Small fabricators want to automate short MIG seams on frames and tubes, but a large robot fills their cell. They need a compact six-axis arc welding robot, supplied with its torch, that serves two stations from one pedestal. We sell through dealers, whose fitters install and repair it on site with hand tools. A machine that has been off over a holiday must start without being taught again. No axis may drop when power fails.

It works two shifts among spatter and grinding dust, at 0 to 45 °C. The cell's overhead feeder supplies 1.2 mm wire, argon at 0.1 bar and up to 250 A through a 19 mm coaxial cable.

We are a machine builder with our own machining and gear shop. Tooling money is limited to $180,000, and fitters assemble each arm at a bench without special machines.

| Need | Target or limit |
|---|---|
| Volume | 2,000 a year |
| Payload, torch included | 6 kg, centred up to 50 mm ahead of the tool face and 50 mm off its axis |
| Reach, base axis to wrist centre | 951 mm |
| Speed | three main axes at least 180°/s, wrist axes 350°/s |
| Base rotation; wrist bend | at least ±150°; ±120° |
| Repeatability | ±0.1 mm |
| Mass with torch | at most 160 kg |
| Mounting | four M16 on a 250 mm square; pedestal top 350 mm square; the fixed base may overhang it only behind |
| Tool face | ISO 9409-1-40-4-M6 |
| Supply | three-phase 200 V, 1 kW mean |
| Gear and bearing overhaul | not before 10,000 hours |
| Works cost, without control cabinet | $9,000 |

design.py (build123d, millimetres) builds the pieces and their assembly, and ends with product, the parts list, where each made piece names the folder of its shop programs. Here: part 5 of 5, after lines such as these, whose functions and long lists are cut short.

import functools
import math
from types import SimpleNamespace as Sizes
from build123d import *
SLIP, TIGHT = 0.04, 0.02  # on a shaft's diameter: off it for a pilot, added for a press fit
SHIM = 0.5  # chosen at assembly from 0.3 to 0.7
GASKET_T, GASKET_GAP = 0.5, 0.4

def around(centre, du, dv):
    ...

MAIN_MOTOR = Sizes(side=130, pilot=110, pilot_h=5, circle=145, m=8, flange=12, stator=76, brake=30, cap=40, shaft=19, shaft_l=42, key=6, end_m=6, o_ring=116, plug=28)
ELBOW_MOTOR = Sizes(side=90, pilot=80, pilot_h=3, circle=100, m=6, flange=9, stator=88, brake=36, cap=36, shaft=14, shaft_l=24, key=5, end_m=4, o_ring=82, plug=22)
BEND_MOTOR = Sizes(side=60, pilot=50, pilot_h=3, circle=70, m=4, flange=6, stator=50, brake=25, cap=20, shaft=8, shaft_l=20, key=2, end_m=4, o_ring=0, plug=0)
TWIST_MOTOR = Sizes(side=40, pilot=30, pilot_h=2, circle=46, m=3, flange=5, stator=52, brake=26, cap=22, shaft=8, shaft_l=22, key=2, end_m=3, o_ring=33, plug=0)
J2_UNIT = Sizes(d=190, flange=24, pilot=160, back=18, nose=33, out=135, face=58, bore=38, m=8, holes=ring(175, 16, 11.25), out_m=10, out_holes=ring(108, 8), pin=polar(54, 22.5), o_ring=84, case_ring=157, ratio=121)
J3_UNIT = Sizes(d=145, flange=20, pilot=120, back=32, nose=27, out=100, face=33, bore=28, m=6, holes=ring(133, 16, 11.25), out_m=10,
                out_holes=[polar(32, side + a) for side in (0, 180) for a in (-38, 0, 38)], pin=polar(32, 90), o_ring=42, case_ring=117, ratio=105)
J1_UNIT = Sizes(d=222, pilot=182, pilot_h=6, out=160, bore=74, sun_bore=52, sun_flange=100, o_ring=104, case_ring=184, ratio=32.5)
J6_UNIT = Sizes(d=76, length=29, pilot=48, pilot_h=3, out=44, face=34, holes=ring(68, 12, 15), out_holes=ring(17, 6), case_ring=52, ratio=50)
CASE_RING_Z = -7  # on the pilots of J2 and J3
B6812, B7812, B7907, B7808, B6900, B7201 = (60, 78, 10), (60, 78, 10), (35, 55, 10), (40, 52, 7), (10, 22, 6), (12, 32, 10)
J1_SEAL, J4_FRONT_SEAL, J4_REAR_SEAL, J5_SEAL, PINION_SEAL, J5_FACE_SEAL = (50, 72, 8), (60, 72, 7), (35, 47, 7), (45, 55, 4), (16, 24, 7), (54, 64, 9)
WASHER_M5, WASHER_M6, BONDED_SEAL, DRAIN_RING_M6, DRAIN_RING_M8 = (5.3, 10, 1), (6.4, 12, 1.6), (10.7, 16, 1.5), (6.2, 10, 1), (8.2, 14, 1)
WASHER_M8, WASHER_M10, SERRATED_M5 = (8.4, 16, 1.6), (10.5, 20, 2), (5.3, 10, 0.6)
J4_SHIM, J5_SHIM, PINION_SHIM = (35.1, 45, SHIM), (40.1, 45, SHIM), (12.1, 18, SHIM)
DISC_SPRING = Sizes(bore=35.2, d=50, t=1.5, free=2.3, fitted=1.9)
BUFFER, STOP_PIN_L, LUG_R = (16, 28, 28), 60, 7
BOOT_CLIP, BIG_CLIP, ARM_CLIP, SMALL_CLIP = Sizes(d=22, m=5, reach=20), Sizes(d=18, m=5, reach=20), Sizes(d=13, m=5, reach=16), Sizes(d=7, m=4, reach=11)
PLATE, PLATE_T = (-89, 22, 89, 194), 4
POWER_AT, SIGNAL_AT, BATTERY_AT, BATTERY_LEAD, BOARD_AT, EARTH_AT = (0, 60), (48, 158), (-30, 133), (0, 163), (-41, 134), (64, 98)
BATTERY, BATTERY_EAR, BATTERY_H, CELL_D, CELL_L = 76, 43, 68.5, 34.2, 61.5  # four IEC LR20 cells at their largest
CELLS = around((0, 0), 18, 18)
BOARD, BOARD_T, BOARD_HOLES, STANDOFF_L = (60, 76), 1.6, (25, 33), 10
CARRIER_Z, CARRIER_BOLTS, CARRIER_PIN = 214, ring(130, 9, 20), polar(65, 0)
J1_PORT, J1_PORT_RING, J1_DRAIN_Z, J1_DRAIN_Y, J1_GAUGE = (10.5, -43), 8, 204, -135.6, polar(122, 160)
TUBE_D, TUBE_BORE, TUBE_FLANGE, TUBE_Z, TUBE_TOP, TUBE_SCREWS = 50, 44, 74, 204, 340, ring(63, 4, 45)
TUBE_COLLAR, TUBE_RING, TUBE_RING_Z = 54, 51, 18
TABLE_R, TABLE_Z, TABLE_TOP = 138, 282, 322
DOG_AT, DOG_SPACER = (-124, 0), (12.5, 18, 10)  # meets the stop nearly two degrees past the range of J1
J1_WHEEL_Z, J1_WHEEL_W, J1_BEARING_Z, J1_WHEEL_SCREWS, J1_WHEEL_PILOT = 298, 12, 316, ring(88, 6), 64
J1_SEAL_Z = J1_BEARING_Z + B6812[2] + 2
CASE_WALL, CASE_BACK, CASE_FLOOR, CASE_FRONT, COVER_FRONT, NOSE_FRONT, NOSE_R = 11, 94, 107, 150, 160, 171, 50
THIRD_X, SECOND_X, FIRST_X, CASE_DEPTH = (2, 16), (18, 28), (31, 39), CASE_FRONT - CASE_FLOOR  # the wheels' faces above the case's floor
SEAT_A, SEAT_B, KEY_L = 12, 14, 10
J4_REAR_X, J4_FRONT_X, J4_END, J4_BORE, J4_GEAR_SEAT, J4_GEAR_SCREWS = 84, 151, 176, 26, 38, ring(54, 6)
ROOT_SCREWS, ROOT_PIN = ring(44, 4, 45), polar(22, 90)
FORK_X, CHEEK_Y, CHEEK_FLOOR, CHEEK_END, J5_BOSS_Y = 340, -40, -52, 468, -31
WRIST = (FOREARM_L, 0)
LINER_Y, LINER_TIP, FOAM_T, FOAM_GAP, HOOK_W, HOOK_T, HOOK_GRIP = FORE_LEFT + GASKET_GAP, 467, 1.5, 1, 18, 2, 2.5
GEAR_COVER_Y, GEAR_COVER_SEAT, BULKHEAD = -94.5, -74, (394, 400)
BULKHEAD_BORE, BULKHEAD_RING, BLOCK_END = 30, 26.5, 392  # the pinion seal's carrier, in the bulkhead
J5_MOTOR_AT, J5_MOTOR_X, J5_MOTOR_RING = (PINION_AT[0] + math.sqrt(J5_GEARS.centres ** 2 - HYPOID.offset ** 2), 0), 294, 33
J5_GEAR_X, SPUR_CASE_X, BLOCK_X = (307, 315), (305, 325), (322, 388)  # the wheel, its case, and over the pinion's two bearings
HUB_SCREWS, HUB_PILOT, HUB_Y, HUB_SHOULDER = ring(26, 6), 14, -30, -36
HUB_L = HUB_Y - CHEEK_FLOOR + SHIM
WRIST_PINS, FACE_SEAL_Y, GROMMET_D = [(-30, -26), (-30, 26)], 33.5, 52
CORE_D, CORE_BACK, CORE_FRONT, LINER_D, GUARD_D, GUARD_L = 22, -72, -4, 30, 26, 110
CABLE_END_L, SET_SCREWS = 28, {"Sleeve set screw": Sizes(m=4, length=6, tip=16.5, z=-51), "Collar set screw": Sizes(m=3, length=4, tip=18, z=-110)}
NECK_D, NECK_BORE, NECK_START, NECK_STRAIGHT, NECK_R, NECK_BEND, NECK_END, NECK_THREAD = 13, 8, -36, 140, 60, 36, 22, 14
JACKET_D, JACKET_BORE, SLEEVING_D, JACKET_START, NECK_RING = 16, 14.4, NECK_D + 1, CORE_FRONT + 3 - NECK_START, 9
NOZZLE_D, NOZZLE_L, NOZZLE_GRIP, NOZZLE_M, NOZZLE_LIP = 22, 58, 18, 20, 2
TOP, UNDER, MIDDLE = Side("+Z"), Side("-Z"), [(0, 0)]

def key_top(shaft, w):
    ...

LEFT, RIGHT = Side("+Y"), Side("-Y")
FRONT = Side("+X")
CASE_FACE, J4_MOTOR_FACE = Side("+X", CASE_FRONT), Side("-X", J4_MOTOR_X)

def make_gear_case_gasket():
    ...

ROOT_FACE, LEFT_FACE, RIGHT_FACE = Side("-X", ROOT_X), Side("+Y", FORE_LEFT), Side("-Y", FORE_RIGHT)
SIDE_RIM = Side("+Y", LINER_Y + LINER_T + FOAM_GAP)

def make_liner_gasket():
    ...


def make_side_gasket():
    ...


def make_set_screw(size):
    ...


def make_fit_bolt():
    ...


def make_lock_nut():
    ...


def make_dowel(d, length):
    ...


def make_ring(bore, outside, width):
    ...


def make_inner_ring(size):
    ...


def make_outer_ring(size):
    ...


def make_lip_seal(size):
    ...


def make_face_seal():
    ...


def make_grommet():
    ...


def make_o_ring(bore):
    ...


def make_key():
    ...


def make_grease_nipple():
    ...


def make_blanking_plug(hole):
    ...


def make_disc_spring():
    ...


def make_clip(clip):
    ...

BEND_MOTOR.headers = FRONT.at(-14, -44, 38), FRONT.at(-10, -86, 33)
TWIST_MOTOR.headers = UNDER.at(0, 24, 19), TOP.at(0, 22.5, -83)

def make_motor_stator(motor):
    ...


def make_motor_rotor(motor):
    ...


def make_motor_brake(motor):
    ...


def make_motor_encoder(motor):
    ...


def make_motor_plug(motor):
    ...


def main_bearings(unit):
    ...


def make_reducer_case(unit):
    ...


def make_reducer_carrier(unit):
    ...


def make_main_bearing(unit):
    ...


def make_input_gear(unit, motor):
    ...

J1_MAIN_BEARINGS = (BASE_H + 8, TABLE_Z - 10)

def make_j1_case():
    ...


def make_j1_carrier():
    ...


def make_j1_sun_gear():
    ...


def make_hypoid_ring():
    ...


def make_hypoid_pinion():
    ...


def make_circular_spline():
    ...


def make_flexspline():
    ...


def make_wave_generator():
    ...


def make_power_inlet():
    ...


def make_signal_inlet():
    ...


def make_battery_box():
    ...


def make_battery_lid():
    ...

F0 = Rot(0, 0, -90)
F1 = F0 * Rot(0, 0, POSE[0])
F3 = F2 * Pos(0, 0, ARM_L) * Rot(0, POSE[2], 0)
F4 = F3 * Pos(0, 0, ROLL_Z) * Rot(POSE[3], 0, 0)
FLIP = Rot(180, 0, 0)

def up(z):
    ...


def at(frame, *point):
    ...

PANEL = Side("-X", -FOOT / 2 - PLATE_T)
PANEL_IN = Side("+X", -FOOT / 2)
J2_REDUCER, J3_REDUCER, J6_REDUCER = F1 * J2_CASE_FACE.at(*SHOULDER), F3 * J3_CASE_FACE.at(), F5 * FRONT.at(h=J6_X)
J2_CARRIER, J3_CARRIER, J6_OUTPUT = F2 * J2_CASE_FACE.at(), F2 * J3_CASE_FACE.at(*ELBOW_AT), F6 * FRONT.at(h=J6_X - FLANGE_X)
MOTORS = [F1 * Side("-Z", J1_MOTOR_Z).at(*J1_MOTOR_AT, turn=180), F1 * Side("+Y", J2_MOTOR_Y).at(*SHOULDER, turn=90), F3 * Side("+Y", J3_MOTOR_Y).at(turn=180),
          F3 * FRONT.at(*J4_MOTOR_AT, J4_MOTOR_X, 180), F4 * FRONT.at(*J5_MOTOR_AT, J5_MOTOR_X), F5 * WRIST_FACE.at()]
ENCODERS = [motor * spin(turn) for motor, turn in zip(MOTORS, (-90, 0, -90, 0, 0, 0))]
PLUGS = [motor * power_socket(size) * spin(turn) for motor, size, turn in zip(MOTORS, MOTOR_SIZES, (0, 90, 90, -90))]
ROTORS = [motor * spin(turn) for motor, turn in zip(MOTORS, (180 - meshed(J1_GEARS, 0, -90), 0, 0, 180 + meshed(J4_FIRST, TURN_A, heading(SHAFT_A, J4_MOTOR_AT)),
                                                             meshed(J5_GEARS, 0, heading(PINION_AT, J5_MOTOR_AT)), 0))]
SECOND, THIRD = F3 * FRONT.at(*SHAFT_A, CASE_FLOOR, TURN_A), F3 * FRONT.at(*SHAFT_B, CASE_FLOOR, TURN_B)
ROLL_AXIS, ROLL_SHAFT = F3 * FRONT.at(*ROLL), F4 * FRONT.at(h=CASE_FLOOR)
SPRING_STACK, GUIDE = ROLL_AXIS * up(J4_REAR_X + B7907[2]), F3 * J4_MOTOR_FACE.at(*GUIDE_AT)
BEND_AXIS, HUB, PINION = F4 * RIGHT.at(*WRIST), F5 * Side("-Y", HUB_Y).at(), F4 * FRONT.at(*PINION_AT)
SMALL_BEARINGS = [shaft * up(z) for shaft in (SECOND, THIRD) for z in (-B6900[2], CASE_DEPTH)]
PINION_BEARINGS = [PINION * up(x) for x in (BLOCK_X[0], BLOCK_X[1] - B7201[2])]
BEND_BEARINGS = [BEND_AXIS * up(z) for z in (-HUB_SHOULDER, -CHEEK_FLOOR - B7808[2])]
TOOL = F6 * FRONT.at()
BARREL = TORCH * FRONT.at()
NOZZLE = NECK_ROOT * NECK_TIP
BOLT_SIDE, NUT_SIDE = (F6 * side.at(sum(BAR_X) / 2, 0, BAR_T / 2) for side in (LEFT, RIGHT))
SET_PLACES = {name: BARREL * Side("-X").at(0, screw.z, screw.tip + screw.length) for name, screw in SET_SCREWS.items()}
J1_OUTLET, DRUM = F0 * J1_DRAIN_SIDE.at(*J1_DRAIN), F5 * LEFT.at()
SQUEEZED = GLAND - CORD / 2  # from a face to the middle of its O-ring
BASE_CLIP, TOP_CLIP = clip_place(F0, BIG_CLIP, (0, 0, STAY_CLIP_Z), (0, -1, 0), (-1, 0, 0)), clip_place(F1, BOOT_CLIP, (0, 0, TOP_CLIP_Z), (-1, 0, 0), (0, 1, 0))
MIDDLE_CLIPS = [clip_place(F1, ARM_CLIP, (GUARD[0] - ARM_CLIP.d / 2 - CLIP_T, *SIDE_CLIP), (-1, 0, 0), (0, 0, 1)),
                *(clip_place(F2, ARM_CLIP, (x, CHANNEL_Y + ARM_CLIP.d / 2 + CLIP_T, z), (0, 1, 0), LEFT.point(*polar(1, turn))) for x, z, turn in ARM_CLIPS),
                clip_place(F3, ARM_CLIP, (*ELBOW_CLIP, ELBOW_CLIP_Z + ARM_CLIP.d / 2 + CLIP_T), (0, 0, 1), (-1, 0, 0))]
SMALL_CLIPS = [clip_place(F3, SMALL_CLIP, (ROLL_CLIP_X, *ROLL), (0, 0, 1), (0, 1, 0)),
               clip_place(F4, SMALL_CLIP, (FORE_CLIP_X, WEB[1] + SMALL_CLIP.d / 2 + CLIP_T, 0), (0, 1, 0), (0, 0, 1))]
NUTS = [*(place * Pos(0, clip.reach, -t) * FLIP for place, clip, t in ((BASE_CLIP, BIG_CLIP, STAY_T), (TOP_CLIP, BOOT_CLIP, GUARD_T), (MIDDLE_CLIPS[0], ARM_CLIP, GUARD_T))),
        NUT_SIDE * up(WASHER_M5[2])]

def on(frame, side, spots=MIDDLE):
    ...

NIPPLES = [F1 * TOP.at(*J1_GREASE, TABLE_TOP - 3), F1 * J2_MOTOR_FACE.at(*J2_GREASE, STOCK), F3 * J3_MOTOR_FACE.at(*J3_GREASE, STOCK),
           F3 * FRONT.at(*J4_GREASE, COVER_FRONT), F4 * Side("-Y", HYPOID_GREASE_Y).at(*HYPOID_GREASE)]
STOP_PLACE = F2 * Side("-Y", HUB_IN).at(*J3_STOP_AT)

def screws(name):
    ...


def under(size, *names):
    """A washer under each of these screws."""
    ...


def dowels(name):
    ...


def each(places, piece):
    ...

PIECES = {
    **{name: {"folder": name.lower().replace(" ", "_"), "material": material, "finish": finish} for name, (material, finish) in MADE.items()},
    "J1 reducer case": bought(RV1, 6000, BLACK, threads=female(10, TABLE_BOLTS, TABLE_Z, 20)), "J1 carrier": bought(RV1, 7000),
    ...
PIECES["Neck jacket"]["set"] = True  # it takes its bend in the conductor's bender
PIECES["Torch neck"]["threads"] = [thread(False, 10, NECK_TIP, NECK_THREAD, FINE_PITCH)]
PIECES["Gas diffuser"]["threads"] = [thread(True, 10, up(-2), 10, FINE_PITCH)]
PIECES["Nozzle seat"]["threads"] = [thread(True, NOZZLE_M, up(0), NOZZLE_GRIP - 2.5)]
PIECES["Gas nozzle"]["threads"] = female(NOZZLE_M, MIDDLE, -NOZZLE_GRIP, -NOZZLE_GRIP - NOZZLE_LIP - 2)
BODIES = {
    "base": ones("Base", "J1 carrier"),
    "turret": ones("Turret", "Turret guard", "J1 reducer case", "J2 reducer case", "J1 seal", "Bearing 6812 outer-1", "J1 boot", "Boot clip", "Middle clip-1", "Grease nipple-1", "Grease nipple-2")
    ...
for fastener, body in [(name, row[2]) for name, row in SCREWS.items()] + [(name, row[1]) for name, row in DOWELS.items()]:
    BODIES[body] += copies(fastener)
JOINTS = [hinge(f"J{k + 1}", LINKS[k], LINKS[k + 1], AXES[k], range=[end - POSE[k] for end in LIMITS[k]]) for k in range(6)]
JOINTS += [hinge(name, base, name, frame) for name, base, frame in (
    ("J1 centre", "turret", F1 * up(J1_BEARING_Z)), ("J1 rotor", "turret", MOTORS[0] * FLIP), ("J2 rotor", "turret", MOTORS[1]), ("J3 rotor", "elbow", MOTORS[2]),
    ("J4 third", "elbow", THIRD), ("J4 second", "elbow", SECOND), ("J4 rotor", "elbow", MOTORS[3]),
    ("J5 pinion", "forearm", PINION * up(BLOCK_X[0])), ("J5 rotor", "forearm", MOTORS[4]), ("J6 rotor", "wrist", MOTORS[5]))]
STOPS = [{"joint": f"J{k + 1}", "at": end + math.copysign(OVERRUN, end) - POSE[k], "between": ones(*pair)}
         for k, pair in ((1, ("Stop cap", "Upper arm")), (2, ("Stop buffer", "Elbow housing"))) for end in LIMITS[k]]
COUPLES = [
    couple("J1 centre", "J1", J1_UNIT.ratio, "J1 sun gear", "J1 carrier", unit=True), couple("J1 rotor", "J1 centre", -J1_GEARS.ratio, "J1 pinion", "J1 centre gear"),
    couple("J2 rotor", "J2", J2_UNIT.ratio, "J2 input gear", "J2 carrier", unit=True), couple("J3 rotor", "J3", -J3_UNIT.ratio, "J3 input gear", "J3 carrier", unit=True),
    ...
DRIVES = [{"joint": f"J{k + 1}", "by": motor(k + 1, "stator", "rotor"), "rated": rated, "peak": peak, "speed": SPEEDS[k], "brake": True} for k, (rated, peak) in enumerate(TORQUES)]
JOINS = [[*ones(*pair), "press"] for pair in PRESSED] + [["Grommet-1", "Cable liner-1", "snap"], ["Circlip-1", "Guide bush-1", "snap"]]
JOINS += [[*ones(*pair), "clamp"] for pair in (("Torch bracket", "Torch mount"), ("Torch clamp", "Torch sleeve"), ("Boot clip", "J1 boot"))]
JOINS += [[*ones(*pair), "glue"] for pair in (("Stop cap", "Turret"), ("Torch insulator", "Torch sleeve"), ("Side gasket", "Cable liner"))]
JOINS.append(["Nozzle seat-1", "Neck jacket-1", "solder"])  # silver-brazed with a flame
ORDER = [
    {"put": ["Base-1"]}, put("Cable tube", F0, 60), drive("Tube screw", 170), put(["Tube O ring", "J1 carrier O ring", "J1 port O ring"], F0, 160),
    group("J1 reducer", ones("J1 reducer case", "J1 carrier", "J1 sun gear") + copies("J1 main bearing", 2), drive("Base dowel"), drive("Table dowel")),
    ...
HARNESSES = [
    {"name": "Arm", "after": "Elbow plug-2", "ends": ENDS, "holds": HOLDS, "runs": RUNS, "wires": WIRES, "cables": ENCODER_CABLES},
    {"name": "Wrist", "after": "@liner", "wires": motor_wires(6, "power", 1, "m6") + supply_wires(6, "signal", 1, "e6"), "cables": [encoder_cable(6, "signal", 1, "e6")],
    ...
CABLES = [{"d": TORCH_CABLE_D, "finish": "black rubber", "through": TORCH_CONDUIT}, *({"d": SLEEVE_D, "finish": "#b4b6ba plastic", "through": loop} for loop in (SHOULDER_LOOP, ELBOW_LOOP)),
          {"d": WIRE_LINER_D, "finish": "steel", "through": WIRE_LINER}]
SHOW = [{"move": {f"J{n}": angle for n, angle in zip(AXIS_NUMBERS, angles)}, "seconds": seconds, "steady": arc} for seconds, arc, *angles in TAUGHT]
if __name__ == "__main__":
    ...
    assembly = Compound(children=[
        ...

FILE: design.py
        SET_PLACES["Collar set screw"] * make_set_screw(SET_SCREWS["Collar set screw"]),  # Collar set screw-1
        BOLT_SIDE * up(WASHER_M6[2]) * make_fit_bolt(),  # Fit bolt-1
        BOLT_SIDE * make_ring(*WASHER_M6),  # Bolt washer-1
        NUT_SIDE * make_ring(*WASHER_M5),  # Nut washer-1
        F1 * make_j1_case(),  # J1 reducer case-1
        F0 * make_j1_carrier(),  # J1 carrier-1
        F1 * make_j1_sun_gear(),  # J1 sun gear-1
        *[F1 * up(z) * make_main_bearing(J1_UNIT) for z in J1_MAIN_BEARINGS],  # J1 main bearing
        J2_REDUCER * make_reducer_case(J2_UNIT),  # J2 reducer case-1
        J2_CARRIER * make_reducer_carrier(J2_UNIT),  # J2 carrier-1
        ROTORS[1] * make_input_gear(J2_UNIT, MAIN_MOTOR),  # J2 input gear-1
        *[J2_REDUCER * up(z) * make_main_bearing(J2_UNIT) for z in main_bearings(J2_UNIT)],  # J2 main bearing
        J3_REDUCER * make_reducer_case(J3_UNIT),  # J3 reducer case-1
        J3_CARRIER * make_reducer_carrier(J3_UNIT),  # J3 carrier-1
        ROTORS[2] * make_input_gear(J3_UNIT, ELBOW_MOTOR),  # J3 input gear-1
        *[J3_REDUCER * up(z) * make_main_bearing(J3_UNIT) for z in main_bearings(J3_UNIT)],  # J3 main bearing
        HUB * up(HUB_L) * make_hypoid_ring(),  # Hypoid ring-1
        PINION * up(BLOCK_X[0]) * make_hypoid_pinion(),  # Hypoid pinion-1
        J6_REDUCER * make_circular_spline(),  # Circular spline-1
        J6_OUTPUT * make_flexspline(),  # Flexspline-1
        J6_REDUCER * make_wave_generator(),  # Wave generator-1
        J6_REDUCER * up(19) * make_main_bearing(J6_UNIT),  # J6 crossed roller-1
        *each(MOTORS[:2], make_motor_stator(MAIN_MOTOR)),  # Main stator
        *each(ROTORS[:2], make_motor_rotor(MAIN_MOTOR)),  # Main rotor
        *each(MOTORS[:2], make_motor_brake(MAIN_MOTOR)),  # Main brake
        *each(ENCODERS[:2], make_motor_encoder(MAIN_MOTOR)),  # Main encoder
        *each(PLUGS[:2], make_motor_plug(MAIN_MOTOR)),  # Main plug
        *each(MOTORS[2:4], make_motor_stator(ELBOW_MOTOR)),  # Elbow stator
        *each(ROTORS[2:4], make_motor_rotor(ELBOW_MOTOR)),  # Elbow rotor
        *each(MOTORS[2:4], make_motor_brake(ELBOW_MOTOR)),  # Elbow brake
        *each(ENCODERS[2:4], make_motor_encoder(ELBOW_MOTOR)),  # Elbow encoder
        *each(PLUGS[2:], make_motor_plug(ELBOW_MOTOR)),  # Elbow plug
        MOTORS[4] * make_motor_stator(BEND_MOTOR),  # J5 stator-1
        ROTORS[4] * make_motor_rotor(BEND_MOTOR),  # J5 rotor-1
        MOTORS[4] * make_motor_brake(BEND_MOTOR),  # J5 brake-1
        MOTORS[4] * make_motor_encoder(BEND_MOTOR),  # J5 encoder-1
        MOTORS[5] * make_motor_stator(TWIST_MOTOR),  # J6 stator-1
        ROTORS[5] * make_motor_rotor(TWIST_MOTOR),  # J6 rotor-1
        MOTORS[5] * make_motor_brake(TWIST_MOTOR),  # J6 brake-1
        MOTORS[5] * make_motor_encoder(TWIST_MOTOR),  # J6 encoder-1
        F1 * up(J1_BEARING_Z) * make_inner_ring(B6812),  # Bearing 6812 inner-1
        F1 * up(J1_BEARING_Z) * make_outer_ring(B6812),  # Bearing 6812 outer-1
        ROLL_AXIS * up(J4_FRONT_X) * make_inner_ring(B7812),  # Bearing 7812 inner-1
        ROLL_AXIS * up(J4_FRONT_X) * make_outer_ring(B7812),  # Bearing 7812 outer-1
        ROLL_AXIS * up(J4_REAR_X) * make_inner_ring(B7907),  # Bearing 7907 inner-1
        ROLL_AXIS * up(J4_REAR_X) * make_outer_ring(B7907),  # Bearing 7907 outer-1
        *each(BEND_BEARINGS, make_inner_ring(B7808)),  # Bearing 7808 inner
        *each(BEND_BEARINGS, make_outer_ring(B7808)),  # Bearing 7808 outer
        *each(SMALL_BEARINGS, make_inner_ring(B6900)),  # Bearing 6900 inner
        *each(SMALL_BEARINGS, make_outer_ring(B6900)),  # Bearing 6900 outer
        *each(PINION_BEARINGS, make_inner_ring(B7201)),  # Bearing 7201 inner
        *each(PINION_BEARINGS, make_outer_ring(B7201)),  # Bearing 7201 outer
        *each([SPRING_STACK, SPRING_STACK * up(2 * DISC_SPRING.fitted) * FLIP], make_disc_spring()),  # Disc spring
        SPRING_STACK * up(2 * DISC_SPRING.fitted) * make_ring(*J4_SHIM),  # J4 shim-1
        *each([HUB * up(z - SHIM) for z in (HUB_Y - HUB_SHOULDER, HUB_L)], make_ring(*J5_SHIM)),  # J5 shim
        PINION * up(BLOCK_X[1]) * make_ring(*PINION_SHIM),  # Pinion shim-1
        F1 * up(J1_SEAL_Z + J1_SEAL[2]) * FLIP * make_lip_seal(J1_SEAL),  # J1 seal-1
        ROLL_AXIS * up(J4_REAR_X - J4_REAR_SEAL[2] - 1) * make_lip_seal(J4_REAR_SEAL),  # J4 rear seal-1
        ROLL_AXIS * up(NOSE_FRONT - 2) * FLIP * make_lip_seal(J4_FRONT_SEAL),  # J4 front seal-1
        BEND_AXIS * up(0.5 - J5_BOSS_Y) * make_lip_seal(J5_SEAL),  # J5 seal-1
        PINION * up(BULKHEAD[1] - PINION_SEAL[2]) * make_lip_seal(PINION_SEAL),  # Pinion seal-1
        DRUM * up(FACE_SEAL_Y) * make_face_seal(),  # J5 face seal-1
        F4 * LEFT.at(*WRIST, LINER_Y) * make_grommet(),  # Grommet-1
        F3 * CASE_FACE.at(h=(GASKET_GAP - GASKET_T) / 2) * make_gear_case_gasket(),  # Gear case gasket-1
        F4 * LEFT_FACE.at(h=(GASKET_GAP - GASKET_T) / 2) * make_liner_gasket(),  # Liner gasket-1
        F4 * SIDE_RIM.at(h=-FOAM_GAP) * make_side_gasket(),  # Side gasket-1
        PINION * up(sum(BULKHEAD) / 2) * make_o_ring(BULKHEAD_RING),  # Bulkhead O ring-1
        F0 * up(TUBE_Z + TUBE_RING_Z) * make_o_ring(TUBE_RING),  # Tube O ring-1
        F0 * up(CARRIER_Z + SQUEEZED) * make_o_ring(J1_UNIT.o_ring),  # J1 carrier O ring-1
        J2_CARRIER * up(J2_UNIT.face - SQUEEZED) * make_o_ring(J2_UNIT.o_ring),  # J2 carrier O ring-1
        J3_CARRIER * up(J3_UNIT.face - SQUEEZED) * make_o_ring(J3_UNIT.o_ring),  # J3 carrier O ring-1
        F1 * up(TABLE_Z - SQUEEZED) * make_o_ring(J1_UNIT.case_ring),  # J1 case O ring-1
        J2_REDUCER * up(CASE_RING_Z) * make_o_ring(J2_UNIT.case_ring),  # J2 case O ring-1
        J3_REDUCER * up(CASE_RING_Z) * make_o_ring(J3_UNIT.case_ring),  # J3 case O ring-1
        J6_REDUCER * up(SQUEEZED) * make_o_ring(J6_UNIT.case_ring),  # J6 case O ring-1
        MOTORS[5] * up(-SQUEEZED) * make_o_ring(TWIST_MOTOR.o_ring),  # J6 motor O ring-1
        MOTORS[4] * up(BEND_MOTOR.pilot_h + SQUEEZED) * make_o_ring(J5_MOTOR_RING),  # J5 motor O ring-1

        F0 * TOP.at(*J1_PORT, CARRIER_Z + SQUEEZED) * make_o_ring(J1_PORT_RING),  # J1 port O ring-1
        BARREL * up(NECK_START - SQUEEZED) * make_o_ring(NECK_RING),  # Neck O ring-1
        *[motor * up(-SQUEEZED) * make_o_ring(MAIN_MOTOR.o_ring) for motor in MOTORS[:2]],  # Main motor O ring
        *[motor * up(-SQUEEZED) * make_o_ring(ELBOW_MOTOR.o_ring) for motor in MOTORS[2:4]],  # Elbow motor O ring
        *each([SECOND * Pos(key_top(SEAT_A, 4) - 4, 0, SECOND_X[1] + 8), THIRD * Pos(key_top(SEAT_B, 4) - 4, 0, THIRD_X[1] + 8)], make_key()),  # Key
        ROTORS[0] * up(MAIN_MOTOR.shaft_l + 1) * make_ring(6.6, 22, 2),  # J1 washer-1
        *each([ROTORS[4] * up(BEND_MOTOR.shaft_l + 1), PINION * up(J5_GEAR_X[0] + 3)], make_ring(4.3, 12, 2)),  # J5 washer
        *each(NIPPLES, make_grease_nipple()),  # Grease nipple
        *each(on(F4, FRONT.up(FORK_X - 1), ROOT_SCREWS), make_blanking_plug(12)),  # Blanking plug
        J6_OUTPUT * up(J6_UNIT.face - 1) * make_blanking_plug(7),  # J6 bore plug-1
        *under(BONDED_SEAL, "J1 carrier bolt", "Table bolt"),  # Bonded washer
        *under(DRAIN_RING_M6, "J4 drain screw", "J5 drain screw"),  # Small drain washer
        *under(DRAIN_RING_M8, "Arm drain screw"),  # Large drain washer
        *under(DOG_SPACER, "Stop dog"),  # Dog spacer
        *under(WASHER_M10, "J2 arm bolt", "J2 sunk bolt", "J3 arm bolt"),  # Arm washer
        *under(WASHER_M8, "Root screw"),  # Root washer
        *under(SERRATED_M5, "Arm earth screw", "Earth screw", "Base earth screw", "Plate screw"),  # Serrated washer
        STOP_PLACE * up(BUFFER[2] - STOP_PIN_L) * make_dowel(BUFFER[0] + TIGHT, STOP_PIN_L),  # Stop pin-1
        STOP_PLACE * make_ring(BUFFER[0] - 0.4, *BUFFER[1:]),  # Stop buffer-1
        *each(NUTS, make_lock_nut()),  # Lock nut
        BASE_CLIP * make_clip(BIG_CLIP),  # Large clip-1
        TOP_CLIP * make_clip(BOOT_CLIP),  # Boot clip-1
        *each(MIDDLE_CLIPS, make_clip(ARM_CLIP)),  # Middle clip
        *each(SMALL_CLIPS, make_clip(SMALL_CLIP)),  # Small clip
        F0 * PANEL.at(*POWER_AT) * make_power_inlet(),  # Power inlet-1
        F0 * PANEL.at(*SIGNAL_AT) * make_signal_inlet(),  # Signal inlet-1
        F0 * PANEL.at(*BATTERY_AT) * make_battery_box(),  # Battery box-1
        F0 * PANEL.at(*BATTERY_AT, CELL_L + 3) * make_battery_lid(),  # Battery lid-1
        *each(on(F0 * PANEL.at(*BATTERY_AT), TOP.up(3), CELLS), make_ring(0, CELL_D, CELL_L)),  # Cell
        *each(on(F0, PANEL_IN.up(-PLATE_T), around(BOARD_AT, *BOARD_HOLES)), make_ring(3, 4.2, STANDOFF_L)),  # Standoff
        *screws("Tube screw"),  # Tube screw
        *screws("J1 carrier bolt"),  # J1 carrier bolt
        *screws("Stop screw"),  # Stop screw
        *screws("Plate screw"),  # Plate screw
        *screws("Power inlet screw"),  # Power inlet screw
        *screws("Signal inlet screw"),  # Signal inlet screw
        *screws("Battery box screw"),  # Battery box screw
        *screws("Battery lid screw"),  # Battery lid screw
        *screws("Earth screw"),  # Earth screw
        *screws("Base earth screw"),  # Base earth screw
        *screws("Board screw"),  # Board screw
        *screws("Stay screw"),  # Stay screw
        *screws("Base clip screw"),  # Base clip screw
        *screws("Centre gear screw"),  # Centre gear screw
        *screws("Table bolt"),  # Table bolt
        J1_OUTLET * make_set_screw(Sizes(m=10, length=8)),  # J1 drain screw-1
        *screws("Stop dog"),  # Stop dog
        *screws("J1 motor screw"),  # J1 motor screw
        *screws("J1 draw screw"),  # J1 draw screw
        *screws("J2 case bolt"),  # J2 case bolt
        *screws("J2 motor screw"),  # J2 motor screw
        *screws("J2 draw screw"),  # J2 draw screw
        *screws("Guard screw"),  # Guard screw
        *screws("Top clip screw"),  # Top clip screw
        *screws("Side clip screw"),  # Side clip screw
        *screws("J2 arm bolt"),  # J2 arm bolt
        *screws("J2 sunk bolt"),  # J2 sunk bolt
        *screws("J3 arm bolt"),  # J3 arm bolt
        *screws("Arm drain screw"),  # Arm drain screw
        *screws("Arm earth screw"),  # Arm earth screw
        *screws("Arm clip screw"),  # Arm clip screw
        *screws("Harness cover screw"),  # Harness cover screw
        *screws("J3 case bolt"),  # J3 case bolt
        *screws("J3 motor screw"),  # J3 motor screw
        *screws("J3 draw screw"),  # J3 draw screw
        *screws("J4 motor screw"),  # J4 motor screw
        *screws("J4 draw screw"),  # J4 draw screw
        *screws("Output gear screw"),  # Output gear screw
        *screws("Case cover screw"),  # Case cover screw
        *screws("J4 drain screw"),  # J4 drain screw
        *screws("Guide screw"),  # Guide screw
        *screws("Hood screw"),  # Hood screw
        *screws("Elbow clip screw"),  # Elbow clip screw
        *screws("Roll clip screw"),  # Roll clip screw
        *screws("Root screw"),  # Root screw
        *screws("Forearm clip screw"),  # Forearm clip screw
        *screws("J5 motor screw"),  # J5 motor screw
        *screws("J5 draw screw"),  # J5 draw screw
        *screws("J5 wheel screw"),  # J5 wheel screw
        *screws("Bracket screw"),  # Bracket screw
        *screws("Block screw"),  # Block screw
        *screws("Gear cover screw"),  # Gear cover screw
        *screws("J5 drain screw"),  # J5 drain screw
        *screws("Side cover screw"),  # Side cover screw
        *screws("Hub screw"),  # Hub screw
        *screws("Drum screw"),  # Drum screw
        *screws("J6 motor screw"),  # J6 motor screw
        *screws("J6 draw screw"),  # J6 draw screw
        *screws("J6 plate screw"),  # J6 plate screw
        *screws("J6 case screw"),  # J6 case screw
        *screws("Flange screw"),  # Flange screw
        *screws("Disc screw"),  # Disc screw
        *screws("Mount screw"),  # Mount screw
        *screws("Lap screw"),  # Lap screw
        *screws("Jaw screw"),  # Jaw screw
        *screws("Pinch screw"),  # Pinch screw
        *dowels("Base dowel"),  # Base dowel
        *dowels("Table dowel"),  # Table dowel
        *dowels("J2 dowel"),  # J2 dowel
        *dowels("J3 dowel"),  # J3 dowel
        *dowels("Case dowel"),  # Case dowel
        *dowels("Root dowel"),  # Root dowel
        *dowels("Block dowel"),  # Block dowel
        *dowels("Bracket dowel"),  # Bracket dowel
        *dowels("Gear cover dowel"),  # Gear cover dowel
        *dowels("Wrist dowel"),  # Wrist dowel
        *dowels("Tool dowel"),  # Tool dowel
        *dowels("Mount dowel"),  # Mount dowel
        *dowels("Lap dowel"),  # Lap dowel
    ])
    product = {
        "name": "Six-axis arc welding robot", "yearly": 2000,
        "pieces": PIECES, "bodies": BODIES, "joins": JOINS, "joints": JOINTS, "stops": STOPS, "couples": COUPLES, "drives": DRIVES,
        "tools": [{"on": "Tool flange-1", "at": at(TOOL), "payload_kg": 6}],
        "order": ORDER, "harnesses": HARNESSES, "cables": CABLES, "show": SHOW,
        "stands": False, "mounted": ["Base-1"], "part_of": "arc welding cell",
        "carries": [{"on": ["Tool flange-1"], "newtons": 60}],
        "spec": {"grams": 137000, "volts": 200, "watts": 1000, "mates": [["Tool flange-1", "PCD 40"]],  # 135 kg for the arm; the torch with its mount is estimated at 2 kg
                 "flows": [{"of": "argon", "bar": 0.1, "in": at(BARREL, 0, 0, CORE_BACK - CABLE_END_L + 2), "out": at(NOZZLE, 5, 0, NOZZLE_L - NOZZLE_GRIP - 2), "bore": 2}]},
    }
